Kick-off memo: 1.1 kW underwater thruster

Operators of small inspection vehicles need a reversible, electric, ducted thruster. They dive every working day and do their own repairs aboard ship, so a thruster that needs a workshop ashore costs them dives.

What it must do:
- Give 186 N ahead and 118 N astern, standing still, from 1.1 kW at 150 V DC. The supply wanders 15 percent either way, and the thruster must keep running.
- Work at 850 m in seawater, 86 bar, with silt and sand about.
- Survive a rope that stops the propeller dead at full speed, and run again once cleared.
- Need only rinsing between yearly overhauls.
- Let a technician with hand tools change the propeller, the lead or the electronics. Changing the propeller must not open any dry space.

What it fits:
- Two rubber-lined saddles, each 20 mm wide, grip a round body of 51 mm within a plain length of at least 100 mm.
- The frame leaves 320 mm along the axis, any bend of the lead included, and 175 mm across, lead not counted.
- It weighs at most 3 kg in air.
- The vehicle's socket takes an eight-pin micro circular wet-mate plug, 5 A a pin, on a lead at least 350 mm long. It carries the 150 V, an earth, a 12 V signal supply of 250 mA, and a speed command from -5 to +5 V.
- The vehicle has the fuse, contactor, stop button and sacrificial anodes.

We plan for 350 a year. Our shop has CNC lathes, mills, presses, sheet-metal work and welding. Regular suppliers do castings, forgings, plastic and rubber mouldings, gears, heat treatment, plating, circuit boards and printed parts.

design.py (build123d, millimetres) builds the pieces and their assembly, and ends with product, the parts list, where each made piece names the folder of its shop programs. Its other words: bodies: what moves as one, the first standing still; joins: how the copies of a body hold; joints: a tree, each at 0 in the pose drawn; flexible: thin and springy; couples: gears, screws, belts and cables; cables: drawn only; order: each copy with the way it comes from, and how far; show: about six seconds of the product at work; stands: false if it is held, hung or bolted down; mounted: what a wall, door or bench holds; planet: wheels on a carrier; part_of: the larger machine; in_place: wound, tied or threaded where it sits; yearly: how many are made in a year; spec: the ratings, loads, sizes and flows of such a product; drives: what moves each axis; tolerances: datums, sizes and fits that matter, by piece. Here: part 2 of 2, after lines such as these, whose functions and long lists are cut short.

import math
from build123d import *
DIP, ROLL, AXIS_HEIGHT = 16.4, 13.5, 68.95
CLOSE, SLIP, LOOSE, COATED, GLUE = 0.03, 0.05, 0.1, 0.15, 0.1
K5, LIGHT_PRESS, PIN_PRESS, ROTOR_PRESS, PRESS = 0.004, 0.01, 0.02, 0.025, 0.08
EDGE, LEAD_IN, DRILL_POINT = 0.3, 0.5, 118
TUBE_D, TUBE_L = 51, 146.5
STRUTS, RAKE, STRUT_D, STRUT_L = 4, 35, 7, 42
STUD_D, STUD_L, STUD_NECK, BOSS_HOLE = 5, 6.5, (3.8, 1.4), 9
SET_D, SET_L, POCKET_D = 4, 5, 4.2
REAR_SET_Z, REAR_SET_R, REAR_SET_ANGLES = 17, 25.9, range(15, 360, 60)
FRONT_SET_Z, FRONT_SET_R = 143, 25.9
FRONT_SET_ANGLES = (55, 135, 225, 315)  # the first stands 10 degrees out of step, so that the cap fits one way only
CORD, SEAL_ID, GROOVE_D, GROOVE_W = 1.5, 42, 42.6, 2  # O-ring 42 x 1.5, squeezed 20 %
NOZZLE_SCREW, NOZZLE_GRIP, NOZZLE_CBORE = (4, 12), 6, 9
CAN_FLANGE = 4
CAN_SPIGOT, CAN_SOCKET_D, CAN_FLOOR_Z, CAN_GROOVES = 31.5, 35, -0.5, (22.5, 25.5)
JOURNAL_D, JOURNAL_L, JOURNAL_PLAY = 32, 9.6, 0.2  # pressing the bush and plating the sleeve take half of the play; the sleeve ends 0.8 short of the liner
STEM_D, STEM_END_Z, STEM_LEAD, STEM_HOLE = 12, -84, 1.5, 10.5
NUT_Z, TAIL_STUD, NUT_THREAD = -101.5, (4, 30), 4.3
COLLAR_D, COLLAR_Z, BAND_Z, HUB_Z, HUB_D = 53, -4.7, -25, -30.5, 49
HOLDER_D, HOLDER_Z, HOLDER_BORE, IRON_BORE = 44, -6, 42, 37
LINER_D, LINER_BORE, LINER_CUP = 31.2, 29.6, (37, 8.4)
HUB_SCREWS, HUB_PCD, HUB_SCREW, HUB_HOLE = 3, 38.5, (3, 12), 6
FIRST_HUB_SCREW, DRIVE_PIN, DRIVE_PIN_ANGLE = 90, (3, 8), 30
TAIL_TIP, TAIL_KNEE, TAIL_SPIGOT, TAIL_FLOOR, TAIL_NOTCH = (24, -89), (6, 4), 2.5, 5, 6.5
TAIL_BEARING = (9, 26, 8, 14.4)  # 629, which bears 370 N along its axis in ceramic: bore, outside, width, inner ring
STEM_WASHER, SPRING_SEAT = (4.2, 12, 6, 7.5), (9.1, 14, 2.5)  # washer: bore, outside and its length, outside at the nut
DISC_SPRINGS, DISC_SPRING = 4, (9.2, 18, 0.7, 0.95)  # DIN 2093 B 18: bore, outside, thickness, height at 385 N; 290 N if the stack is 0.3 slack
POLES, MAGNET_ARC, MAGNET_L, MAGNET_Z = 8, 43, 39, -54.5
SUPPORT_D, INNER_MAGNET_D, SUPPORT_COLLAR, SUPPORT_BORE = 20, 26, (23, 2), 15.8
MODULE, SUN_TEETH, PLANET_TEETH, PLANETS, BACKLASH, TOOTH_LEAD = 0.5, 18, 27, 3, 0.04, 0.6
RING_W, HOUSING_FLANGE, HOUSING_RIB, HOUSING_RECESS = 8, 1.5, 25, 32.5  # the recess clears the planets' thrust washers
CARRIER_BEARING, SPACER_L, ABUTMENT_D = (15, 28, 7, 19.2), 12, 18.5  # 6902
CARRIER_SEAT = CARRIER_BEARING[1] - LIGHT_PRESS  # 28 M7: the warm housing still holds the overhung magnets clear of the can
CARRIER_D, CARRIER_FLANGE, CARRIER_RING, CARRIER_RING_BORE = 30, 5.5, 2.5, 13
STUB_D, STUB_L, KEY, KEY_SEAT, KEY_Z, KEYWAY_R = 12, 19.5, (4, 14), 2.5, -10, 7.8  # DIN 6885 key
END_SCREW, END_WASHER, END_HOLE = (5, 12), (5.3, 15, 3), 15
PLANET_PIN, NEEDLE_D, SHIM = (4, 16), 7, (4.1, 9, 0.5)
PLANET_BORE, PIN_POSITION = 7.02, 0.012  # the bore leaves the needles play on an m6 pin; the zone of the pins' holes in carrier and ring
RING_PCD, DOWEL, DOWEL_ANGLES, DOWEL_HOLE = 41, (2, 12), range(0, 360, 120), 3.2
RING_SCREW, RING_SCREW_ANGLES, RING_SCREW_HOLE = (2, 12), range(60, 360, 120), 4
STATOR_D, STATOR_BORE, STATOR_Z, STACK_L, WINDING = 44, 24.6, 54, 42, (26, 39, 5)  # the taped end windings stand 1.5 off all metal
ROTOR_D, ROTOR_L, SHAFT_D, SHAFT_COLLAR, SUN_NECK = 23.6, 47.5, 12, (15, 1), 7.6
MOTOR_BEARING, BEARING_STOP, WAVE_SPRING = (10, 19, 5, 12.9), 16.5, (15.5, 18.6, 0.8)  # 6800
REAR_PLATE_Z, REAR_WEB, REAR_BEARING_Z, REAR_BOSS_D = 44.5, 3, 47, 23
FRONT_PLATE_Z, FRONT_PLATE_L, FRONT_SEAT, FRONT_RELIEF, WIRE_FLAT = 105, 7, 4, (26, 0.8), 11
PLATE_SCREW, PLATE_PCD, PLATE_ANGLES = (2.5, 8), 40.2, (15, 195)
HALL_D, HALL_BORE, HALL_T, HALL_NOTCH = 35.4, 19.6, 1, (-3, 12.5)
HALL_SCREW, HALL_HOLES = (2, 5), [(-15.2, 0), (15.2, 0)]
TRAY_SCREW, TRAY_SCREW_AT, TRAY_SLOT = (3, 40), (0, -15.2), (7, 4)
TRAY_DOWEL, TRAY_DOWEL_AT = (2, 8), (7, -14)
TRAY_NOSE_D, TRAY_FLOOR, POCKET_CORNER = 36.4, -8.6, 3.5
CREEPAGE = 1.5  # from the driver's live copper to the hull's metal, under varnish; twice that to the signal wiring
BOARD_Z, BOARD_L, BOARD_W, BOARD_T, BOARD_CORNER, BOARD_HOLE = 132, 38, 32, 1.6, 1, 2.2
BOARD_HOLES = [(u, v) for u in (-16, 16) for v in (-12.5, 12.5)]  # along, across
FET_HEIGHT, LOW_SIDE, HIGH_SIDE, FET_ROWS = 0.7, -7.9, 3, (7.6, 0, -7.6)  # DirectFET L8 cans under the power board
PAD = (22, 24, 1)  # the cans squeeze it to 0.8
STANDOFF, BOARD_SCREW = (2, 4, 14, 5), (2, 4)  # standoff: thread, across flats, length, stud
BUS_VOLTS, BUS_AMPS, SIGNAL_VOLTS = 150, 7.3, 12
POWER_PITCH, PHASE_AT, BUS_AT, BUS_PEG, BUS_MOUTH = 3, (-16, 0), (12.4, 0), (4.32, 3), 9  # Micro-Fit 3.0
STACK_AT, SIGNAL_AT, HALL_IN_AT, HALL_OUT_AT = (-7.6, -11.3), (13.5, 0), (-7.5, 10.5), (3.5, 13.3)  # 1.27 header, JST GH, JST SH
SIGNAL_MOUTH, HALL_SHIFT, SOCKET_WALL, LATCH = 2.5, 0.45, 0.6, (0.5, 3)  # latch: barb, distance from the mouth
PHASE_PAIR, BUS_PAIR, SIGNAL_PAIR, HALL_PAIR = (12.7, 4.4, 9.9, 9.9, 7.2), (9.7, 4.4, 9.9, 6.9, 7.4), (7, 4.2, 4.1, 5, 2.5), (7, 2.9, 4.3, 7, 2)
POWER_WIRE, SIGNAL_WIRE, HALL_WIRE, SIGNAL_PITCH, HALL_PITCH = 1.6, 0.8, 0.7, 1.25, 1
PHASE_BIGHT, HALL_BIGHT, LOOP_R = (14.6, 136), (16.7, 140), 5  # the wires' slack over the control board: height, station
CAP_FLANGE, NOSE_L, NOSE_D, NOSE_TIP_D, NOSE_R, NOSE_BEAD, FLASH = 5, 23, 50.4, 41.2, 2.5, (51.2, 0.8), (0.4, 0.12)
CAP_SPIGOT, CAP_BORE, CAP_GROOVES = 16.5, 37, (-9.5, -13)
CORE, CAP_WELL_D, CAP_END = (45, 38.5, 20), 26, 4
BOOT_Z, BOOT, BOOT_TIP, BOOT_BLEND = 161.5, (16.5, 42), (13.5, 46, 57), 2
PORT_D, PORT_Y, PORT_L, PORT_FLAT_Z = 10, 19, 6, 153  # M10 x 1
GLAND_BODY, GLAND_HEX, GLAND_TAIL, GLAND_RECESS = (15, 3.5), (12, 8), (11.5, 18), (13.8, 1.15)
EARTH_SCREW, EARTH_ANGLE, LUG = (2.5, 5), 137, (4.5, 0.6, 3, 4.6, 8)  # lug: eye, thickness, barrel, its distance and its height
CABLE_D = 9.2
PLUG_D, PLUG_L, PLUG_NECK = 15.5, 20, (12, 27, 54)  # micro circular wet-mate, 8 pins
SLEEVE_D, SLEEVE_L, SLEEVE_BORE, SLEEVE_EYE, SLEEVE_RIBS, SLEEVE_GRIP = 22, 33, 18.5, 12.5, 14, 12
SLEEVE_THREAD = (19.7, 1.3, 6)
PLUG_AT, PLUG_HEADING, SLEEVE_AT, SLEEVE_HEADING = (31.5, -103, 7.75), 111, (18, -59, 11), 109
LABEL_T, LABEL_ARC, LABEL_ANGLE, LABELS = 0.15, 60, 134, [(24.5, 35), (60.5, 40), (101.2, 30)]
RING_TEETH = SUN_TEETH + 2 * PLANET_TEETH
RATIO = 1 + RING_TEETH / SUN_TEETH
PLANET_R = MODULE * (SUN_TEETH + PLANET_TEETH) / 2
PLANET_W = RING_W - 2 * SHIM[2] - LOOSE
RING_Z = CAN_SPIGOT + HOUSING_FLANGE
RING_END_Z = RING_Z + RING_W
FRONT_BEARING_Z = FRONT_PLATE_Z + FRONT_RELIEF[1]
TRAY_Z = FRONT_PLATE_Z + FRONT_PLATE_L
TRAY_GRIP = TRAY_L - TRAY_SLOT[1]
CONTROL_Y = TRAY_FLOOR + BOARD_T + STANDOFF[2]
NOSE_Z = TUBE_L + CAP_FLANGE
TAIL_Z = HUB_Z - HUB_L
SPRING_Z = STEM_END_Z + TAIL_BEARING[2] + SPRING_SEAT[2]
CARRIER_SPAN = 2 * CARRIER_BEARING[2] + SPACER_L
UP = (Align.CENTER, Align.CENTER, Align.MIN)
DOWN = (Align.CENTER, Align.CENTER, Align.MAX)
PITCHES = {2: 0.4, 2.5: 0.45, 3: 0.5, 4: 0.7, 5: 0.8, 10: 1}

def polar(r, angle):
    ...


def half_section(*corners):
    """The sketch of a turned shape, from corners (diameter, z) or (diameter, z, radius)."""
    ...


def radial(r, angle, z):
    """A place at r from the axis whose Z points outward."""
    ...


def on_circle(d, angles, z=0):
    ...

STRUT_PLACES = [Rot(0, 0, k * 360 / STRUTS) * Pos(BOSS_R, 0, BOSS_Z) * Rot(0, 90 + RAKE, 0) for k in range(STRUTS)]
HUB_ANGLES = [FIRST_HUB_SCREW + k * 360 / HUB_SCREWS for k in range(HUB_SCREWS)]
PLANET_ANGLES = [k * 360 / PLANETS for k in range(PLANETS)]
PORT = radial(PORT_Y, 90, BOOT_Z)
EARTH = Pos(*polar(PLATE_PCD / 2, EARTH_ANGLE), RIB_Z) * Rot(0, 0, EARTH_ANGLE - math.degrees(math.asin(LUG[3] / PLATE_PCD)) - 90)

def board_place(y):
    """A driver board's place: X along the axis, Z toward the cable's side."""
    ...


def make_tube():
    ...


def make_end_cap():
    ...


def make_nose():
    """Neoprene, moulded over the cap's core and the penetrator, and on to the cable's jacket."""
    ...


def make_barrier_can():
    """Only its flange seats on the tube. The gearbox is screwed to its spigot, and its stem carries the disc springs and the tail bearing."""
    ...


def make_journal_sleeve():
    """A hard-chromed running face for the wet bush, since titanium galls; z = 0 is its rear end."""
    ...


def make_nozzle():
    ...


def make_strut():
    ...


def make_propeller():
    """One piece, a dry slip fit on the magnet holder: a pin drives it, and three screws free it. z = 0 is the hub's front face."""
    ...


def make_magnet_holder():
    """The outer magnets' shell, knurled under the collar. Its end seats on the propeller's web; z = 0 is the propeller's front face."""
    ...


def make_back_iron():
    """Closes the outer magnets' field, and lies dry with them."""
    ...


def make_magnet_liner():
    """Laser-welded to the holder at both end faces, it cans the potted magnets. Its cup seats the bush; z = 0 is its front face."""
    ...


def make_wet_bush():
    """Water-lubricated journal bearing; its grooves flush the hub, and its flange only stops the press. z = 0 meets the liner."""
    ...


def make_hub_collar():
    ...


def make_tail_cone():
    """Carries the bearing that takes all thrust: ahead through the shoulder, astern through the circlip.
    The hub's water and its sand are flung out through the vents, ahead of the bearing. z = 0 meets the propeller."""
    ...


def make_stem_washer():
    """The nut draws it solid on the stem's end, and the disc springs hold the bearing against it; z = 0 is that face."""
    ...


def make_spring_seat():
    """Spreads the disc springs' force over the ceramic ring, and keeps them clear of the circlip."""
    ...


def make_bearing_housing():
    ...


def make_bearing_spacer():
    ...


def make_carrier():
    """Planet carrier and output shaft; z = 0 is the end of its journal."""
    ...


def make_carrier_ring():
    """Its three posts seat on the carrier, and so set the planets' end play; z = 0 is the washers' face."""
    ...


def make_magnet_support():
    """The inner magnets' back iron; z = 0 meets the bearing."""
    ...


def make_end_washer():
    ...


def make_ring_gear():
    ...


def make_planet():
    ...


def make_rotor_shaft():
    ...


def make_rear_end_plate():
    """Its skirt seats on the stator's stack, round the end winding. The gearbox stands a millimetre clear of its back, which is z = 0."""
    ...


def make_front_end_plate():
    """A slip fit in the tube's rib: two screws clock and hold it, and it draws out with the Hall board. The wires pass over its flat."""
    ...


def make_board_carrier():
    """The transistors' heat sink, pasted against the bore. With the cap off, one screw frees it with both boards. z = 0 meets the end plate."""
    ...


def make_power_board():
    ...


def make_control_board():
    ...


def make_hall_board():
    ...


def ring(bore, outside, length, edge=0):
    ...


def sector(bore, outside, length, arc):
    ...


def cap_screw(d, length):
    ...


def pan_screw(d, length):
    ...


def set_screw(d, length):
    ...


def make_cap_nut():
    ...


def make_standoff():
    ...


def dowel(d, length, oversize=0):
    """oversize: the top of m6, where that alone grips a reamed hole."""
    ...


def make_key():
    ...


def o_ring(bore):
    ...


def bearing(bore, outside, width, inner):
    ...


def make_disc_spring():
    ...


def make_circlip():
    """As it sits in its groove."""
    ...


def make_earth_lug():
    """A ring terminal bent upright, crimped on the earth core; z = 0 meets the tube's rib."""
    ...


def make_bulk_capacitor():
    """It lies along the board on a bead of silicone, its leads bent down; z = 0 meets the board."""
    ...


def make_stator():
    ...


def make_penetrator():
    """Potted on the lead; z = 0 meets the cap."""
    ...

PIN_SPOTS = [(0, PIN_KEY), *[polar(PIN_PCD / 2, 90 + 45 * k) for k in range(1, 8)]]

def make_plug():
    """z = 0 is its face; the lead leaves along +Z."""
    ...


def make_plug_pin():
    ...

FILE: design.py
def make_locking_sleeve():
    root, pitch, turns = SLEEVE_THREAD
    thread = [(SLEEVE_BORE if k % 2 == 0 else root, (k + 1) * pitch / 2) for k in reversed(range(2 * turns + 1))]
    with BuildPart() as sleeve:
        revolve(half_section((root, 0), (SLEEVE_D, 0, 0.5), (SLEEVE_D, SLEEVE_L, 1), (SLEEVE_EYE, SLEEVE_L), (SLEEVE_EYE, SLEEVE_L - 3), (SLEEVE_BORE, SLEEVE_L - 3), *thread), Axis.Z)
        with Locations((0, 0, SLEEVE_L - SLEEVE_GRIP)), PolarLocations(SLEEVE_D / 2, SLEEVE_RIBS):
            Box(2, 2, SLEEVE_GRIP, align=UP, mode=Mode.SUBTRACT)
        with Locations((0, 0, LEAD_IN)), PolarLocations(SLEEVE_D / 2, 2, start_angle=3.5 * 360 / SLEEVE_RIBS + 180):  # the mould's parting line
            Box(2 * FLASH[1], FLASH[0], SLEEVE_L - 3 * LEAD_IN, align=UP)
    return sleeve.part


def connector(width, depth, length, plug_width, plug_length, latched=True):
    """A socket and its plug, keyed by one cut corner; z = 0 is the mouth. Without a latch the plug holds by friction."""
    (barb, catch), side = LATCH, depth / 2
    with BuildSketch() as cavity:
        Rectangle(plug_width - 2 * SOCKET_WALL, depth - 2 * SOCKET_WALL)
        chamfer(cavity.vertices()[0], SOCKET_WALL)
    with BuildSketch() as tongue:
        add(cavity.sketch)
        offset(amount=(-SLIP if latched else SLIP) / 2, kind=Kind.INTERSECTION)
    with BuildSketch(Plane.YZ) as ramp:
        Polygon((side, -catch), (side + barb, -catch), (side, -catch / 3), align=None)
    arm = side + barb + SLIP
    with BuildSketch(Plane.YZ) as hook:
        Polygon((arm + SOCKET_WALL, -catch - 1), (arm + SOCKET_WALL, plug_length / 2 + 1), (side, plug_length / 2 + 1), (side, plug_length / 2), (arm, plug_length / 2),
                (arm, -catch - SLIP), (side + SLIP, -catch - SLIP), (arm, -catch - 1), align=None)
    with BuildPart() as socket:
        Box(width, depth, length, align=DOWN)
        extrude(cavity.sketch, SOCKET_WALL - length, mode=Mode.SUBTRACT)
        if latched:
            extrude(ramp.sketch, plug_width / 8, both=True)
    with BuildPart() as plug:
        Box(plug_width, depth, plug_length, align=UP)
        extrude(tongue.sketch, 2 * SOCKET_WALL - length)
        if latched:
            extrude(hook.sketch, plug_width / 6, both=True)
    return socket.part, plug.part


def make_thermal_pad():
    with BuildPart() as pad:
        Box(*PAD, align=UP)
    return pad.part


# ================================================================ Assembly

LIE = Pos(0, 0, AXIS_HEIGHT) * Rot(0, 90 + DIP, 0) * Rot(0, 0, ROLL)
FLIP = Rot(180, 0, 0)
PLUG = Pos(*PLUG_AT) * Rot(0, 0, PLUG_HEADING) * Rot(0, 90, 0) * Rot(0, 0, 90)
SLEEVE = Pos(*SLEEVE_AT) * Rot(0, 0, SLEEVE_HEADING) * Rot(0, 90, 0)

# The sockets' mouths, with Z toward the wires
POWER_TOP, CONTROL_TOP = board_place(TRAY_FLOOR + BOARD_T), board_place(CONTROL_Y + BOARD_T)
FORWARD = Rot(0, 90, 0) * Rot(0, 0, 90)
PHASE_SOCKET = POWER_TOP * Pos(*PHASE_AT, PHASE_PAIR[2]) * Rot(0, 0, 90)
BUS_SOCKET = POWER_TOP * Pos(*BUS_AT) * Pos(BUS_MOUTH, 0, BUS_PAIR[1] / 2) * FORWARD
SIGNAL_SOCKET = CONTROL_TOP * Pos(*SIGNAL_AT) * Pos(SIGNAL_MOUTH, 0, SIGNAL_PAIR[1] / 2) * FORWARD
HALL_SOCKETS = [place * Pos(0, HALL_SHIFT, HALL_PAIR[2]) for place in (Pos(*HALL_OUT_AT, FRONT_PLATE_Z), CONTROL_TOP * Pos(*HALL_IN_AT) * Rot(0, 0, 180))]


def at(z):
    return LIE * Pos(0, 0, z)


if __name__ == "__main__":
    motor_inner, motor_outer = bearing(*MOTOR_BEARING)
    carrier_inner, carrier_outer = bearing(*CARRIER_BEARING)
    tail_inner, tail_outer = bearing(*TAIL_BEARING)
    strut, planet, standoff, disc_spring, plug_pin = make_strut(), make_planet(), make_standoff(), make_disc_spring(), make_plug_pin()
    inner_magnet = sector(SUPPORT_D + GLUE, INNER_MAGNET_D, MAGNET_L, MAGNET_ARC)
    outer_magnet = sector(LINER_D + GLUE, IRON_BORE - GLUE, MAGNET_L, MAGNET_ARC)
    hull_seal, shim, needle_cage = o_ring(SEAL_ID), ring(*SHIM), ring(PLANET_PIN[0] + CLOSE, NEEDLE_D, PLANET_W - LOOSE)
    planet_pin, ring_dowel = dowel(*PLANET_PIN), dowel(*DOWEL, LIGHT_PRESS)
    nozzle_screw, hall_screw, board_screw = pan_screw(*NOZZLE_SCREW), pan_screw(*HALL_SCREW), pan_screw(*BOARD_SCREW)
    hub_screw, ring_screw, plate_screw, hull_screw = cap_screw(*HUB_SCREW), cap_screw(*RING_SCREW), cap_screw(*PLATE_SCREW), set_screw(SET_D, SET_L)
    seal_label, type_label, wiring_label = (at(z) * Rot(0, 0, LABEL_ANGLE) * sector(TUBE_D, TUBE_D + 2 * LABEL_T, length, LABEL_ARC) for z, length in LABELS)
    (phase_socket, phase_plug), (bus_socket, bus_plug), (signal_socket, signal_plug) = (connector(*pair) for pair in (PHASE_PAIR, BUS_PAIR, SIGNAL_PAIR))
    hall_socket, hall_plug = connector(*HALL_PAIR, latched=False)
    planets = on_circle(2 * PLANET_R, PLANET_ANGLES)
    poles = [Rot(0, 0, k * 360 / POLES) for k in range(POLES)]
    assembly = Compound(children=[
        LIE * make_tube(),  # Tube-1
        at(TUBE_L) * make_end_cap(),  # End cap-1
        at(NOSE_Z) * make_nose(),  # Nose-1
        LIE * make_barrier_can(),  # Barrier can-1
        at(-CAN_FLANGE - JOURNAL_L) * make_journal_sleeve(),  # Journal sleeve-1
        *[at(z) * hull_seal for z in (*CAN_GROOVES, *(TUBE_L + z for z in CAP_GROOVES))],  # Hull seal
        *[LIE * radial(REAR_SET_R, a, REAR_SET_Z) * hull_screw for a in REAR_SET_ANGLES],  # Set screw
        *[LIE * radial(FRONT_SET_R, a, FRONT_SET_Z) * hull_screw for a in FRONT_SET_ANGLES],  # Set screw
        *[LIE * place * strut for place in STRUT_PLACES],  # Strut
        LIE * make_nozzle(),  # Nozzle-1
        *[LIE * place * Pos(0, 0, STRUT_L + NOZZLE_GRIP) * nozzle_screw for place in STRUT_PLACES],  # Nozzle screw
        at(HUB_Z) * make_propeller(),  # Propeller-1
        at(HUB_Z) * make_magnet_holder(),  # Magnet holder-1
        *[at(MAGNET_Z) * pole * outer_magnet for pole in poles],  # Outer magnet
        at(MAGNET_Z) * make_back_iron(),  # Back iron-1
        at(HOLDER_Z) * make_magnet_liner(),  # Magnet liner-1
        *[at(TAIL_Z + EDGE) * place * dowel(*DRIVE_PIN, LIGHT_PRESS) for place in on_circle(HUB_PCD, [DRIVE_PIN_ANGLE])],  # Drive pin
        at(HOLDER_Z) * make_wet_bush(),  # Wet bush-1
        at(BAND_Z) * make_hub_collar(),  # Hub collar-1
        at(TAIL_Z) * make_tail_cone(),  # Tail cone-1
        *[at(TAIL_Z - TAIL_FLOOR) * place * FLIP * hub_screw for place in on_circle(HUB_PCD, HUB_ANGLES)],  # Hub screw
        at(STEM_END_Z) * tail_inner,  # Tail bearing inner-1
        at(STEM_END_Z) * tail_outer,  # Tail bearing outer-1
        at(STEM_END_Z + TAIL_BEARING[2]) * make_circlip(),  # Circlip-1
        at(SPRING_Z - SPRING_SEAT[2]) * make_spring_seat(),  # Spring seat-1
        *[at(SPRING_Z + (k + k % 2) * DISC_SPRING[3]) * Rot(180 * (k % 2), 0, 0) * disc_spring for k in range(DISC_SPRINGS)],  # Disc spring
        at(NUT_Z - NUT_THREAD) * FLIP * set_screw(*TAIL_STUD),  # Tail stud-1
        at(STEM_END_Z) * make_stem_washer(),  # Stem washer-1
        at(NUT_Z) * FLIP * make_cap_nut(),  # Cap nut-1
        LIE * make_bearing_housing(),  # Bearing housing-1
        *[at(z) * carrier_inner for z in (0, CARRIER_BEARING[2] + SPACER_L)],  # Carrier bearing inner
        *[at(z) * carrier_outer for z in (0, CARRIER_BEARING[2] + SPACER_L)],  # Carrier bearing outer
        at(CARRIER_BEARING[2]) * make_bearing_spacer(),  # Bearing spacer-1
        LIE * make_carrier(),  # Carrier-1
        LIE * radial(STUB_D / 2 - KEY_SEAT, 0, KEY_Z) * make_key(),  # Key-1
        LIE * make_magnet_support(),  # Magnet support-1
        *[at(MAGNET_Z) * pole * inner_magnet for pole in poles],  # Inner magnet
        at(-STUB_L - LEAD_IN) * FLIP * make_end_washer(),  # End washer-1
        at(-STUB_L - LEAD_IN - END_WASHER[2]) * FLIP * cap_screw(*END_SCREW),  # End screw-1
        *[at(RING_Z - CARRIER_FLANGE) * place * planet_pin for place in planets],  # Planet pin
        *[at(z) * place * shim for z in (RING_Z, RING_END_Z - SHIM[2]) for place in planets],  # Thrust washer
        *[at(RING_Z + SHIM[2] + LOOSE) * place * needle_cage for place in planets],  # Needle cage
        *[at(RING_Z + SHIM[2] + LOOSE / 2) * place * Rot(0, 0, a) * planet for place, a in zip(planets, PLANET_ANGLES)],  # Planet
        at(RING_END_Z) * make_carrier_ring(),  # Carrier ring-1
        at(RING_Z) * make_ring_gear(),  # Ring gear-1
        *[at(RING_END_Z - DOWEL[1]) * place * ring_dowel for place in on_circle(RING_PCD, DOWEL_ANGLES)],  # Ring dowel
        at(REAR_PLATE_Z) * make_rear_end_plate(),  # Rear end plate-1
        *[at(RING_END_Z) * place * ring_screw for place in on_circle(RING_PCD, RING_SCREW_ANGLES)],  # Ring screw
        at(STATOR_Z) * make_stator(),  # Stator-1
        at(RING_Z + SHIM[2]) * make_rotor_shaft(),  # Rotor shaft-1
        at(STATOR_Z) * ring(SHAFT_D, ROTOR_D, ROTOR_L, EDGE),  # Rotor-1
        *[at(z) * motor_inner for z in (REAR_BEARING_Z, FRONT_BEARING_Z)],  # Motor bearing inner
        *[at(z) * motor_outer for z in (REAR_BEARING_Z, FRONT_BEARING_Z)],  # Motor bearing outer
        at(REAR_BEARING_Z - WAVE_SPRING[2]) * ring(*WAVE_SPRING),  # Wave spring-1
        at(FRONT_PLATE_Z) * make_front_end_plate(),  # Front end plate-1
        *[at(TRAY_Z) * place * plate_screw for place in on_circle(PLATE_PCD, PLATE_ANGLES)],  # Plate screw
        at(FRONT_PLATE_Z - HALL_T) * make_hall_board(),  # Hall board-1
        *[at(FRONT_PLATE_Z - HALL_T) * Pos(*hole) * FLIP * hall_screw for hole in HALL_HOLES],  # Hall screw
        at(TRAY_Z) * make_board_carrier(),  # Board carrier-1
        at(TRAY_Z - TRAY_DOWEL[1] / 2) * Pos(*TRAY_DOWEL_AT) * dowel(*TRAY_DOWEL, LIGHT_PRESS),  # Carrier dowel-1
        at(TRAY_Z + TRAY_GRIP) * Pos(*TRAY_SCREW_AT) * cap_screw(*TRAY_SCREW),  # Carrier screw-1
        LIE * board_place(TRAY_FLOOR - CREEPAGE) * Pos((LOW_SIDE + HIGH_SIDE) / 2, 0) * make_thermal_pad(),  # Thermal pad-1
        LIE * board_place(TRAY_FLOOR) * make_power_board(),  # Power board-1
        LIE * POWER_TOP * make_bulk_capacitor(),  # Bulk capacitor-1
        *[LIE * board_place(TRAY_FLOOR + BOARD_T) * Pos(*hole) * standoff for hole in BOARD_HOLES],  # Standoff
        LIE * board_place(CONTROL_Y) * make_control_board(),  # Control board-1
        *[LIE * board_place(CONTROL_Y + BOARD_T) * Pos(*hole) * board_screw for hole in BOARD_HOLES],  # Board screw
        LIE * PHASE_SOCKET * phase_socket,  # Phase socket-1
        LIE * PHASE_SOCKET * phase_plug,  # Phase plug-1
        LIE * BUS_SOCKET * bus_socket,  # Bus socket-1
        LIE * BUS_SOCKET * bus_plug,  # Bus plug-1
        LIE * SIGNAL_SOCKET * signal_socket,  # Signal socket-1
        LIE * SIGNAL_SOCKET * signal_plug,  # Signal plug-1
        *[LIE * place * hall_socket for place in HALL_SOCKETS],  # Hall socket
        *[LIE * place * hall_plug for place in HALL_SOCKETS],  # Hall plug
        LIE * PORT * make_penetrator(),  # Penetrator-1
        LIE * PORT * Pos(0, 0, GLAND_RECESS[1] / 2) * o_ring(PORT_D),  # Port seal-1
        LIE * EARTH * make_earth_lug(),  # Earth lug-1
        LIE * EARTH * Pos(0, 0, LUG[1]) * cap_screw(*EARTH_SCREW),  # Earth screw-1
        PLUG * make_plug(),  # Plug-1
        *[PLUG * Pos(*spot) * plug_pin for spot in PIN_SPOTS],  # Plug pin
        SLEEVE * make_locking_sleeve(),  # Locking sleeve-1
        seal_label,  # Inspection label-1
        type_label,  # Type label-1
        wiring_label,  # Wiring label-1
    ])


def point(x, y, z, frame=LIE):
    return [round(v, 3) for v in (frame * Pos(x, y, z)).position]


def way(x, y, z, frame=LIE):
    return [round(v, 6) for v in ((frame * Pos(x, y, z)).position - frame.position).normalized()]


def copies(name, count, first=1):
    return [f"{name}-{k}" for k in range(first, first + count)]


def made(name, material, finish, **more):
    return {name: {"folder": name.lower().replace(" ", "_"), "material": material, "finish": finish, **more}}


def thread(male, d, start, end):
    return {"male": male, "d": d, "pitch": PITCHES[d], "from": list(start), "to": list(end)}


def pin_holes(z):
    return [{"at": [*polar(PLANET_R, a), z], "position": PIN_POSITION} for a in PLANET_ANGLES]


def put(names, direction, travel):
    return {"put": [names] if isinstance(names, str) else names, "from": direction, "travel": travel}


def wire(d, colour, *stations):
    """A lead inside the hull, through (x, y, z, direction)."""
    return {"d": d, "finish": f"{colour} plastic", "through": [["hull", point(*s[:3]), way(*s[3])] for s in stations]}


def plug_end(socket, pair):
    return (socket * Pos(0, 0, pair[4])).position


def bight(r, y, z, side):
    """A flat half turn at z, about the middle of the control board. It comes forward on that side of X."""
    return [(side * r, y, z, (0, 0, 1)), (0, y, z + r, (-side, 0, 0)), (-side * r, y, z, (0, 0, -1))]


def phase_wire(k, colour):
    """From the winding over the end plate's flat, 75 long or more: with its bight drawn out, the driver is plugged on clear of the tube."""
    (y, z), r, end = PHASE_BIGHT, LOOP_R + k * (POWER_WIRE + LOOSE), plug_end(PHASE_SOCKET, PHASE_PAIR) + (POWER_PITCH * (k - 1), 0, 0)
    heading = Vector(end.X - r, 0, end.Z - z + LOOP_R).normalized()
    bend = end - LOOP_R * heading + (0, LOOP_R, 0)
    return wire(POWER_WIRE, colour, (-r, y, STATOR_Z + STACK_L + WINDING[2], (0, 0, 1)), *bight(r, y, z, -1), (*bend, tuple(heading)), (*end, (0, -1, 0)))


def hall_wire(k, colour):
    """Its bight lies over the phase wires', and is as long."""
    (y, z), r, turn = HALL_BIGHT, LOOP_R + HALL_WIRE - k * (HALL_WIRE + LOOSE), LOOP_R / 2
    start, end = plug_end(HALL_SOCKETS[0], HALL_PAIR) + (HALL_PITCH * (k - 2), 0, 0), plug_end(HALL_SOCKETS[1], HALL_PAIR) - (0, 0, HALL_PITCH * (k - 2))
    return wire(HALL_WIRE, colour, (*start, (0, 0, 1)), (start.X, y, start.Z + LOOP_R + 1, (0, 0, 1)), *bight(r, y, z, -1),
                (r, y, end.Z + turn, (0, 0, -1)), (end.X - turn + EDGE, end.Y + turn - EDGE, end.Z, (1, 0, 0)), (*end, (0, -1, 0)))


def coil(x, y, z, r, rise, side, turns):
    """Slack in the cap's well, set in a coil that springs back as the cap goes on. It starts at (x, y), heading -Y, and rises so much a turn."""
    return [(x + side * r * (1 - math.cos(a)), y - r * math.sin(a), z + rise * k / 4, (side * math.sin(a), -math.cos(a), rise / (2 * math.pi * r)))
            for k in range(round(4 * turns) + 1) for a in [k * math.pi / 2]]


def bus_wire(side, colour):
    """Like all the cap's wires, it lets the cap lie 50 clear of the tube while it is plugged."""
    end, z = plug_end(BUS_SOCKET, BUS_PAIR) + (side * POWER_PITCH / 2, 0, 0), BOOT_Z + 1
    return wire(POWER_WIRE, colour, (side, PORT_Y - PORT_L, z, (0, -1, 0)), *coil(side, end.Y + LOOP_R + EDGE, z, LOOP_R, POWER_WIRE + LOOSE, side, 2), (*end, (0, 0, -1)))


def signal_wire(k, colour):
    end = plug_end(SIGNAL_SOCKET, SIGNAL_PAIR) + (SIGNAL_PITCH * (k - 1), 0, 0)
    r, z = LOOP_R + SIGNAL_WIRE * (0.5 - k), BOOT_Z - POWER_WIRE
    x = LOOP_R - 1 - r
    return wire(SIGNAL_WIRE, colour, (x, PORT_Y - PORT_L, z, (0, -1, 0)), *coil(x, LOOP_R - SIGNAL_WIRE, z, r, -SIGNAL_WIRE - LOOSE, 1, 2.75), (*end, (0, 0, -1)))


def earth_wire():
    """From the penetrator once round the well, and over the control board's edge to the lug's barrel."""
    end, r = (EARTH * Pos(LUG[3] - LOOSE, 0, LUG[4])).position, CAP_WELL_D / 2 - 1.2
    side = polar(CAP_BORE / 2 - POWER_WIRE, EARTH_ANGLE - 5)
    return wire(POWER_WIRE, "green", (-2 * POWER_WIRE, PORT_Y - PORT_L, BOOT_Z - 1, (0, -1, 0)), (-r / 2 - 1, r / 2 + 1, BOOT_Z - 1.5, (-1, -1, -0.1)),
                *coil(-r, 0, BOOT_Z - 2.5, r, -7, 1, 0.75), (-r / 2 - 0.5, r - 1, NOSE_Z - 1, (-1, 0, -1.6)),
                (*side, TUBE_L - 2 * LOOP_R, (0, 0, -1)), (*side, TUBE_L - CAP_SPIGOT, (0, 0, -1)), (*end, (0, 0, -1)))


FORE, AFT, SIDE = way(0, 0, 1), way(0, 0, -1), way(0, 1, 0)
AL, SS = "aluminium 6061-T6", "stainless steel 316"
BLACK = "#24272c anodised"

product = {
    "name": "Ducted underwater thruster, 1.1 kW",
    "yearly": 350,
    "part_of": "underwater vehicle",
    "stands": False, "mounted": ["Tube-1"],  # the vehicle's saddle clamps hold it
    "pieces": {
        **made("Tube", AL, BLACK, threads=[thread(False, STUD_D, p.position, (p * Pos(0, 0, -STUD_L - 1)).position) for p in STRUT_PLACES]),
        **made("End cap", AL, BLACK),
        **made("Nose", "rubber CR", "#2c2c2e rubber"),
        **made("Barrier can", "titanium grade 2", "stainless steel"),
        **made("Journal sleeve", SS, "chrome"),
        **made("Strut", SS, "polished stainless steel", threads=[thread(True, STUD_D, (0, 0, -STUD_NECK[1]), (0, 0, -STUD_L))]),
        **made("Nozzle", "acetal (POM)", "#2b2e33 plastic"),
        **made("Propeller", SS, "polished stainless steel"),
        **made("Magnet holder", SS, "polished stainless steel"),
        **made("Back iron", "mild steel S235", "steel"),
        **made("Magnet liner", SS, "stainless steel"),
        **made("Wet bush", "phosphor bronze", "bronze"),
        **made("Hub collar", "acetal (POM)", "#1e1d1f plastic"),
        **made("Tail cone", SS, "polished stainless steel"),
        **made("Stem washer", SS, "stainless steel"),
        **made("Spring seat", SS, "stainless steel"),
        **made("Bearing housing", AL, "aluminium"),
        **made("Bearing spacer", "free-cutting steel 11SMnPb30", "steel"),
        **made("Carrier", "alloy steel 42CrMo4", "steel"),
        **made("Carrier ring", "steel C45", "steel"),
        **made("Magnet support", "free-cutting steel 11SMnPb30", "steel"),
        **made("End washer", "steel C45", "steel"),
        **made("Ring gear", "alloy steel 42CrMo4", "steel"),
        **made("Planet", "case-hardening steel 16MnCr5", "steel"),
        **made("Rotor shaft", "case-hardening steel 16MnCr5", "steel"),
        **made("Rear end plate", AL, "aluminium"),
        **made("Front end plate", AL, "aluminium"),
        **made("Board carrier", AL, "aluminium"),
        **made("Power board", "FR4", "green plastic"),
        **made("Control board", "FR4", "green plastic"),
        **made("Hall board", "FR4", "green plastic"),
        "Stator": {"bought": "frameless brushless motor 44 x 42, 4 poles, 150 V 1100 W, 13000 rpm, 0.75 N m", "material": "steel", "finish": "copper", "grams": 360},
        "Rotor": {"bought": "frameless brushless motor 44 x 42, 4 poles, 150 V 1100 W, 13000 rpm, 0.75 N m", "material": "steel", "finish": "steel", "grams": 115},
        "Inner magnet": {"bought": "arc magnet NdFeB N48SH 26 x 20 x 39", "material": "steel", "finish": "nickel", "grams": 7.5},
        "Outer magnet": {"bought": "arc magnet NdFeB N48SH 37 x 31.2 x 39", "material": "steel", "finish": "nickel", "grams": 10.5},
        "Motor bearing inner": {"bought": "BEARING 6800"},
        "Motor bearing outer": {"bought": "BEARING 6800"},
        "Carrier bearing inner": {"bought": "BEARING 6902"},
        "Carrier bearing outer": {"bought": "BEARING 6902"},
        "Tail bearing inner": {"bought": "BEARING 629", "material": "ceramic", "finish": "white ceramic"},
        "Tail bearing outer": {"bought": "BEARING 629", "material": "ceramic", "finish": "white ceramic"},
        "Needle cage": {"bought": "needle roller cage K 4x7x7", "material": "steel", "finish": "steel", "grams": 0.6},
        "Thrust washer": {"bought": "hardened thrust washer 4 x 9 x 0.5", "material": "steel", "finish": "steel", "grams": 0.2},
        "Wave spring": {"bought": "bearing preload wave spring 15.5 x 18.6, free height 1.6", "material": "spring steel", "finish": "steel", "grams": 0.2},

        "Disc spring": {"bought": "disc spring DIN 2093 B 18 x 9.2 x 0.7, free height 1.2, stainless 316", "material": SS, "finish": "stainless steel", "grams": 1},
        "Circlip": {"bought": "circlip for bores DIN 472 26 x 1.2, stainless", "material": SS, "finish": "stainless steel", "grams": 1.6, "flexible": True},
        "Key": {"bought": "parallel key DIN 6885 A 4 x 4 x 14", "material": "steel", "finish": "steel", "grams": 1.6},
        "Planet pin": {"bought": "hardened dowel pin ISO 8734 4 x 16", "material": "steel", "finish": "steel", "grams": 1.6},
        "Ring dowel": {"bought": "hardened dowel pin ISO 8734 2 x 12", "material": "steel", "finish": "steel", "grams": 0.3},
        "Carrier dowel": {"bought": "ISO2338 2x8"},
        "Drive pin": {"bought": "ISO2338 {}x{}".format(*DRIVE_PIN), "material": SS, "finish": "stainless steel"},
        "Hull seal": {"bought": "ORING 42x1.5", "material": "rubber NBR"},
        "Port seal": {"bought": "ORING 10x1.5", "material": "rubber NBR"},
        "Set screw": {"bought": "ISO4026 M4x5", "material": SS, "finish": "stainless steel"},
        "Nozzle screw": {"bought": "ISO7045 M{}x{}".format(*NOZZLE_SCREW), "material": SS, "finish": "stainless steel"},
        "Hub screw": {"bought": "ISO4762 M{}x{}".format(*HUB_SCREW), "material": SS, "finish": "stainless steel"},
        "Tail stud": {"bought": "ISO4026 M{}x{}".format(*TAIL_STUD), "material": SS, "finish": "stainless steel"},
        "Cap nut": {"bought": "DIN1587 M4", "material": SS, "finish": "stainless steel"},
        "End screw": {"bought": "ISO4762 M{}x{}".format(*END_SCREW)},
        "Ring screw": {"bought": "ISO4762 M{}x{}".format(*RING_SCREW)},
        "Plate screw": {"bought": "ISO4762 M{}x{}".format(*PLATE_SCREW)},
        "Carrier screw": {"bought": "ISO4762 M{}x{}".format(*TRAY_SCREW)},
        "Hall screw": {"bought": "ISO7045 M{}x{}".format(*HALL_SCREW)},
        "Board screw": {"bought": "ISO7045 M{}x{}".format(*BOARD_SCREW)},
        "Earth screw": {"bought": "ISO4762 M{}x{}".format(*EARTH_SCREW), "material": SS, "finish": "stainless steel"},
        "Earth lug": {"bought": "crimp ring terminal M2.5, angled, toothed, 0.75 mm2", "material": "copper", "finish": "tin", "grams": 0.5},
        "Standoff": {"bought": "hexagon spacer M2 x 14, male-female", "material": "brass", "finish": "brass", "grams": 1.5,
                     "threads": [thread(True, STANDOFF[0], (0, 0, 0), (0, 0, -STANDOFF[3])), thread(False, STANDOFF[0], (0, 0, STANDOFF[2]), (0, 0, STANDOFF[2] - STANDOFF[3]))]},
        "Thermal pad": {"bought": "insulating thermal pad 1 mm, 6 W/mK, 5 kV", "material": "silicone", "finish": "light blue rubber", "grams": 1.6},
        "Bulk capacitor": {"bought": "electrolytic capacitor 68 uF 250 V, high ripple, 105 C, 12.5 x 20", "material": "aluminium", "finish": "dark blue plastic", "grams": 4},
        "Phase socket": {"bought": "Micro-Fit 3.0 header, upright, 3 poles, 600 V 10.5 A", "material": "PA6", "finish": "black plastic", "grams": 0.8},
        "Bus socket": {"bought": "Micro-Fit 3.0 header, angled, 2 poles, 600 V 10.5 A", "material": "PA6", "finish": "black plastic", "grams": 0.6},
        "Signal socket": {"bought": "JST GH header, angled, 3 poles, 50 V 1 A", "material": "PA6", "finish": "ivory plastic", "grams": 0.15},
        "Hall socket": {"bought": "JST SH header, upright, 5 poles, 50 V 1 A", "material": "PA6", "finish": "ivory plastic", "grams": 0.1},
        "Phase plug": {"bought": "Micro-Fit 3.0 plug, 3 poles, 600 V 10.5 A", "material": "PA6", "finish": "black plastic", "grams": 0.9},
        "Bus plug": {"bought": "Micro-Fit 3.0 plug, 2 poles, 600 V 10.5 A", "material": "PA6", "finish": "black plastic", "grams": 0.6},
        "Signal plug": {"bought": "JST GH plug, 3 poles, 50 V 1 A", "material": "PA6", "finish": "white plastic", "grams": 0.1},
        "Hall plug": {"bought": "JST SH plug, 5 poles, 50 V 1 A", "material": "PA6", "finish": "white plastic", "grams": 0.1},
        "Penetrator": {"bought": "potted cable penetrator M10x1, 8 cores, earth core bonded to its body, 100 bar", "material": SS, "finish": "stainless steel", "grams": 16,
                       "threads": [thread(True, PORT_D, (0, 0, 0), (0, 0, -PORT_L))]},
        "Plug": {"bought": "micro circular wet-mate plug, 8 pins, 300 V 5 A a pin", "material": "rubber CR", "finish": "black rubber", "grams": 12},
        "Plug pin": {"bought": "micro circular wet-mate plug, 8 pins, 300 V 5 A a pin", "material": "brass", "finish": "gold", "grams": 0.6},
        "Locking sleeve": {"bought": "locking sleeve 22 mm for a micro circular plug", "material": "acetal (POM)", "finish": "black plastic", "grams": 5},
        "Inspection label": {"bought": "adhesive film label 35 x 27", "material": "PET", "finish": "#f2d83c plastic", "grams": 0.2},
        "Type label": {"bought": "adhesive film label 40 x 27", "material": "PET", "finish": "#e4e6ea plastic", "grams": 0.2},
        "Wiring label": {"bought": "adhesive film label 30 x 27", "material": "PET", "finish": "#e4e6ea plastic", "grams": 0.2},
    },
    "bodies": {
        "hull": ["Tube-1"],
        "propeller": ["Propeller-1", "Magnet holder-1", "Back iron-1", *copies("Outer magnet", POLES), "Magnet liner-1", "Wet bush-1", "Hub collar-1", "Tail cone-1",
                      "Drive pin-1", *copies("Hub screw", HUB_SCREWS), "Tail bearing outer-1", "Circlip-1"],
        "carrier": ["Carrier-1", "Key-1", "Magnet support-1", *copies("Inner magnet", POLES), "End washer-1", "End screw-1", *copies("Carrier bearing inner", 2),
                    "Bearing spacer-1", *copies("Planet pin", PLANETS), *copies("Thrust washer", 2 * PLANETS), "Carrier ring-1"],
        **{f"planet {k}": [f"Planet-{k}", f"Needle cage-{k}"] for k in range(1, PLANETS + 1)},  # a cage rolls between pin and planet, at about half the speed
        "rotor": ["Rotor shaft-1", "Rotor-1", *copies("Motor bearing inner", 2)],
    },
    # The set screws are shear pins in drilled pockets. They, the struts and the spigots' wet lands go in with a sealing barrier compound,
    # which with the anodised bores and threads keeps the sea off the aluminium; the vehicle's anodes guard scratches.
    # Every other screw, stud and nut but the earth screw goes in with medium threadlocker. Gears, needles and O-rings are greased.
    "joins": [
        ["Nose-1", "End cap-1", "overmould"], ["Nose-1", "Penetrator-1", "overmould"], ["Journal sleeve-1", "Barrier can-1", "glue"],
        ["Stator-1", "Tube-1", "press"], ["Rear end plate-1", "Tube-1", "press"],  # both are shrunk into the bare tube in one warming
        ["Carrier dowel-1", "Front end plate-1", "press"],
        ["Rotor-1", "Rotor shaft-1", "press"], *[[c, "Rotor shaft-1", "press"] for c in copies("Motor bearing inner", 2)],
        *[[c, "Bearing housing-1", "press"] for c in copies("Carrier bearing outer", 2)],
        *[[c, "Ring gear-1", "press"] for c in copies("Ring dowel", len(DOWEL_ANGLES))],
        *[[c, held, "press"] for c in copies("Planet pin", PLANETS) for held in ("Carrier-1", "Carrier ring-1")],
        *[[c, "Magnet support-1", "glue"] for c in copies("Inner magnet", POLES)],
        *[[c, "Back iron-1", "glue"] for c in (*copies("Outer magnet", POLES), "Magnet holder-1")],  # the epoxy also fills the gaps between the magnets
        ["Magnet liner-1", "Magnet holder-1", "weld"], ["Drive pin-1", "Magnet holder-1", "press"],
        ["Wet bush-1", "Magnet liner-1", "press"], ["Hub collar-1", "Magnet holder-1", "press"], ["Tail bearing outer-1", "Tail cone-1", "press"],
        *[[c, "Power board-1", "solder"] for c in ("Phase socket-1", "Bus socket-1", "Bulk capacitor-1")], ["Signal socket-1", "Control board-1", "solder"],
        ["Hall socket-1", "Hall board-1", "solder"], ["Hall socket-2", "Control board-1", "solder"],
        *[[f"{name} plug-1", f"{name} socket-1", "snap"] for name in ("Phase", "Bus", "Signal")],
        *[[f"Hall plug-{k}", f"Hall socket-{k}", "press"] for k in (1, 2)],  # they hold by a friction lock and pull off by hand
        ["Thermal pad-1", "Board carrier-1", "glue"],  # it clings by its own tack, and the transistors squeeze it a fifth
        *[[f"{name} label-1", "Tube-1", "glue"] for name in ("Inspection", "Type", "Wiring")],
    ],
    "tolerances": {
        "Carrier": {"features": [*pin_holes(RING_Z - CARRIER_FLANGE / 2), {"at": [CARRIER_BEARING[0] / 2, 0, CARRIER_SPAN / 2], "size": "h7"}]},
        "Carrier ring": {"features": pin_holes(CARRIER_RING / 2)},
        "Bearing housing": {"features": [{"at": [CARRIER_SEAT / 2, 0, z], "size": "JS7"} for z in (CARRIER_BEARING[2] / 2, CARRIER_SPAN - CARRIER_BEARING[2] / 2)]},
    },
    "joints": [
        {"name": "propeller", "type": "hinge", "on": "hull", "moves": "propeller", "at": point(0, 0, HUB_Z), "axis": FORE},
        {"name": "carrier", "type": "hinge", "on": "hull", "moves": "carrier", "at": point(0, 0, CARRIER_SPAN / 2), "axis": FORE},
        *[{"name": f"planet {k}", "type": "hinge", "on": "carrier", "moves": f"planet {k}", "at": point(*polar(PLANET_R, a), RING_Z + RING_W / 2), "axis": FORE}
          for k, a in enumerate(PLANET_ANGLES, 1)],
        {"name": "rotor", "type": "hinge", "on": "hull", "moves": "rotor", "at": point(0, 0, STATOR_Z + STACK_L / 2), "axis": FORE},
    ],
    "couples": [
        # No mesh: the magnets' field crosses the can's wall, nothing touches, the carrier drives, and a jam makes it skip poles near 7.3 N m
        {"follows": "carrier", "drive": "propeller", "ratio": 1, "between": ["Inner magnet-1", "Outer magnet-1"]},
        *[{"follows": f"planet {k}", "drive": "carrier", "ratio": -RING_TEETH / PLANET_TEETH, "between": [f"Planet-{k}", "Ring gear-1"], "planet": True} for k in range(1, PLANETS + 1)],
        {"follows": "rotor", "drive": "carrier", "ratio": RATIO, "between": ["Rotor shaft-1", "Planet-1"], "planet": True},
    ],
    # The motor turns the rotor, and reaches this joint through the 5:1 stage and the coupling; the peak is the driver's 10 A limit
    "drives": [{"joint": "propeller", "by": ["Stator-1", "Rotor-1"], "rated": 3.5, "peak": 4.6, "speed": 15600, "brake": False}],
    # Bus: 150 V DC from the vehicle, which has the fuse, contactor and stop button; 7.3 A rated, limited at 10 A. Two plug pins a pole, then the red and black wire to the power board.
    # The bulk capacitor damps switching on and suppressors clamp surges; above 180 V the controller stops braking and lets the motor coast.
    # Gate rail: 12 V, 15 mA, stepped down from the bus on the power board.
    # Signal rail: 12 V, 210 mA at most, from the vehicle, over the orange wire to the control board; white is the command of -5 to +5 V, brown their ground.
    # Controller rail: 5 V, 200 mA from the control board's isolating converter, and 3.3 V, 60 mA from that.
    # Earth: the eighth pin, over the green wire to a screw of its own in the tube's bare, dry rib; the penetrator's body bonds the cap.
    # Motor: the power board's bridge (250 V; 6 W of loss at 7.3 A and 12 W at 10 A, through the pad into the carrier), over the three phase wires. Shunt and thermistor reach the controller over the stacking header.
    # Hall latches: 3.3 V, ground and three inputs of the controller, over the five thin wires; it learns their angle to the stator at the first run. There is no brake.
    "cables": [
        bus_wire(1, "red"), bus_wire(-1, "black"), earth_wire(),
        *[signal_wire(k, colour) for k, colour in enumerate(("orange", "white", "brown"))],
        *[phase_wire(k, colour) for k, colour in enumerate(("brown", "black", "grey"))],
        *[hall_wire(k, colour) for k, colour in enumerate(("red", "blue", "white", "grey", "black"))],
        {"d": CABLE_D, "finish": "black rubber", "through": [
            ["hull", point(0, PORT_Y + GLAND_TAIL[1], BOOT_Z), SIDE], ["hull", point(0, BOOT_TIP[2], BOOT_Z), SIDE],
            ["hull", [143, 113, 36], [-0.6, 0.8, -0.15]], ["hull", [66, 144, 21], [-1, 0, -0.2]], ["hull", [10, 108, 9], [-0.5, -0.85, -0.1]],
            ["hull", [-2, 45, 10], [0.06, -1, 0]], ["hull", point(0, 0, SLEEVE_L, SLEEVE), way(0, 0, -1, SLEEVE)],
            ["hull", point(0, 0, PLUG_NECK[2], PLUG), way(0, 0, -1, PLUG)]]},
    ],
    "order": [
        {"put": ["Tube-1"]},
        put("Stator-1", AFT, 110), put("Rear end plate-1", AFT, 60), put("Wave spring-1", FORE, 105),
        {"group": "rotor", "steps": [
            {"put": ["Rotor shaft-1"]}, put("Rotor-1", FORE, 65), put(["Motor bearing inner-1", "Motor bearing outer-1"], AFT, 25),
            put(["Motor bearing inner-2", "Motor bearing outer-2"], FORE, 10)]},
        put("@rotor", FORE, 120),  # a guide bar through the open rear keeps it on the axis against its magnets' pull
        {"group": "sensors", "steps": [{"put": ["Hall board-1"]}, put("Hall socket-1", FORE, 10)]},
        {"group": "motor end", "steps": [
            {"put": ["Front end plate-1"]}, put("Carrier dowel-1", FORE, 10), put("@sensors", AFT, 10), put(copies("Hall screw", len(HALL_HOLES)), AFT, 10), put("Hall plug-1", FORE, 10)]},
        put("@motor end", FORE, 50), put(copies("Plate screw", len(PLATE_ANGLES)), FORE, 50),
        {"group": "planet carrier", "steps": [
            {"put": ["Carrier-1"]}, put(copies("Planet pin", PLANETS), FORE, 20), put(copies("Thrust washer", PLANETS), FORE, 15), put(copies("Needle cage", PLANETS), FORE, 15),
            put(copies("Planet", PLANETS), FORE, 15), put(copies("Thrust washer", PLANETS, PLANETS + 1), FORE, 10), put("Carrier ring-1", FORE, 10)]},
        {"group": "inner rotor", "steps": [
            {"put": ["Magnet support-1"]},
            *[put(c, way(*polar(1, k * 360 / POLES + MAGNET_ARC / 2), 0), 10) for k, c in enumerate(copies("Inner magnet", POLES))]]},
        {"group": "ring", "steps": [{"put": ["Ring gear-1"]}, put(copies("Ring dowel", len(DOWEL_ANGLES)), AFT, 20)]},
        {"group": "gearbox", "steps": [
            {"put": ["Bearing housing-1"]}, put(["Carrier bearing inner-1", "Carrier bearing outer-1"], AFT, 15), put("Bearing spacer-1", FORE, 35),
            put(["Carrier bearing inner-2", "Carrier bearing outer-2"], FORE, 20), put("@planet carrier", FORE, 60), put("Key-1", way(1, 0, 0), 20),
            put("@inner rotor", AFT, 30), put("End washer-1", AFT, 40), put("End screw-1", AFT, 50)]},
        {"group": "can", "steps": [
            {"put": ["Barrier can-1"]}, put("Journal sleeve-1", AFT, 85), put("Tail stud-1", AFT, 15), put("Hull seal-1", FORE, 15), put("Hull seal-2", FORE, 10),
            put("@gearbox", FORE, 95), put("@ring", FORE, 25), put(copies("Ring screw", len(RING_SCREW_ANGLES)), FORE, 25)]},
        put("@can", AFT, 60),  # the bore pilots it 13 before the chamfered teeth meet
        *[put(c, way(*polar(1, a), 0), 10) for c, a in zip(copies("Set screw", len(REAR_SET_ANGLES)), REAR_SET_ANGLES)],
        {"group": "bridge", "steps": [
            {"put": ["Power board-1"]}, put(["Phase socket-1", "Bus socket-1", "Bulk capacitor-1"], SIDE, 20)]},
        {"group": "controller", "steps": [{"put": ["Control board-1"]}, put(["Signal socket-1", "Hall socket-2"], SIDE, 15)]},
        {"group": "driver", "steps": [
            {"put": ["Board carrier-1"]}, put("Thermal pad-1", SIDE, 35), put("@bridge", SIDE, 35),
            put(copies("Standoff", len(BOARD_HOLES)), SIDE, 40), put("@controller", SIDE, 25), put(copies("Board screw", len(BOARD_HOLES)), SIDE, 25),
            put(["Hall plug-2", "Phase plug-1"], SIDE, 25)]},  # these two hang on the motor's wires, and go on in front of the tube's mouth
        put("@driver", FORE, 50), put("Carrier screw-1", FORE, 50),
        put("Earth lug-1", FORE, 50), put("Earth screw-1", FORE, 50), put(["Bus plug-1", "Signal plug-1"], FORE, 15),  # these hang on the cap's wires, and go on just before the cap
        {"group": "penetrator", "steps": [{"put": ["Penetrator-1"]}, put("Port seal-1", way(0, -1, 0), 10)]},
        {"group": "cap", "steps": [
            {"put": ["End cap-1"]}, put("@penetrator", SIDE, 20), {"put": ["Nose-1"], "in_place": "poured"},
            put("Hull seal-3", AFT, 15), put("Hull seal-4", AFT, 10)]},
        put("@cap", FORE, 30),
        *[put(c, way(*polar(1, a), 0), 10) for c, a in zip(copies("Set screw", len(FRONT_SET_ANGLES), len(REAR_SET_ANGLES) + 1), FRONT_SET_ANGLES)],
        {"group": "tail", "steps": [{"put": ["Tail cone-1"]}, put(["Tail bearing inner-1", "Tail bearing outer-1"], FORE, 25), put("Circlip-1", FORE, 15)]},
        {"group": "hub", "steps": [
            {"put": ["Magnet holder-1"]}, put("Back iron-1", FORE, 55), *[put(c, FORE, 55) for c in copies("Outer magnet", POLES)], put("Magnet liner-1", FORE, 60),
            put("Wet bush-1", FORE, 15), put("Hub collar-1", FORE, 25), put("Drive pin-1", AFT, 10), put("Propeller-1", AFT, 40), put("@tail", AFT, 10),
            put(copies("Hub screw", HUB_SCREWS), AFT, 30)]},
        *[put(c, AFT, 40) for c in copies("Disc spring", DISC_SPRINGS)[::-1]], put("Spring seat-1", AFT, 35),
        put("@hub", AFT, 110), put("Stem washer-1", AFT, 25), put("Cap nut-1", AFT, 10),
        *[put(c, way(0, 0, 1, LIE * place), 15) for c, place in zip(copies("Strut", STRUTS), STRUT_PLACES)],
        put("Nozzle-1", AFT, 100),
        *[put(c, way(0, 0, 1, LIE * place), 20) for c, place in zip(copies("Nozzle screw", STRUTS), STRUT_PLACES)],
        put(["Inspection label-1", "Type label-1", "Wiring label-1"], way(*polar(1, LABEL_ANGLE + LABEL_ARC / 2), 0), 15),
        put("Locking sleeve-1", [0, 0, 1], 30), put(["Plug-1", *copies("Plug pin", len(PIN_SPOTS))], way(0, 0, -1, PLUG), 30),  # they come on the lead
    ],
    "show": [{"move": {"propeller": -1080}, "seconds": 3.5, "steady": True}, {"move": {"propeller": -360}, "seconds": 2.5, "steady": True}],
    "spec": {"grams": 2300, "volts": BUS_VOLTS, "watts": 1100, "ip": 68,
             # The whole thrust is put on the propeller, though ahead the nozzle bears nearly half
             "loads": [{"on": "Propeller-1", "newtons": 186, "way": FORE}, {"on": "Propeller-1", "newtons": 118, "way": AFT}, {"on": "Nozzle-1", "newtons": 90, "way": FORE}]},
}
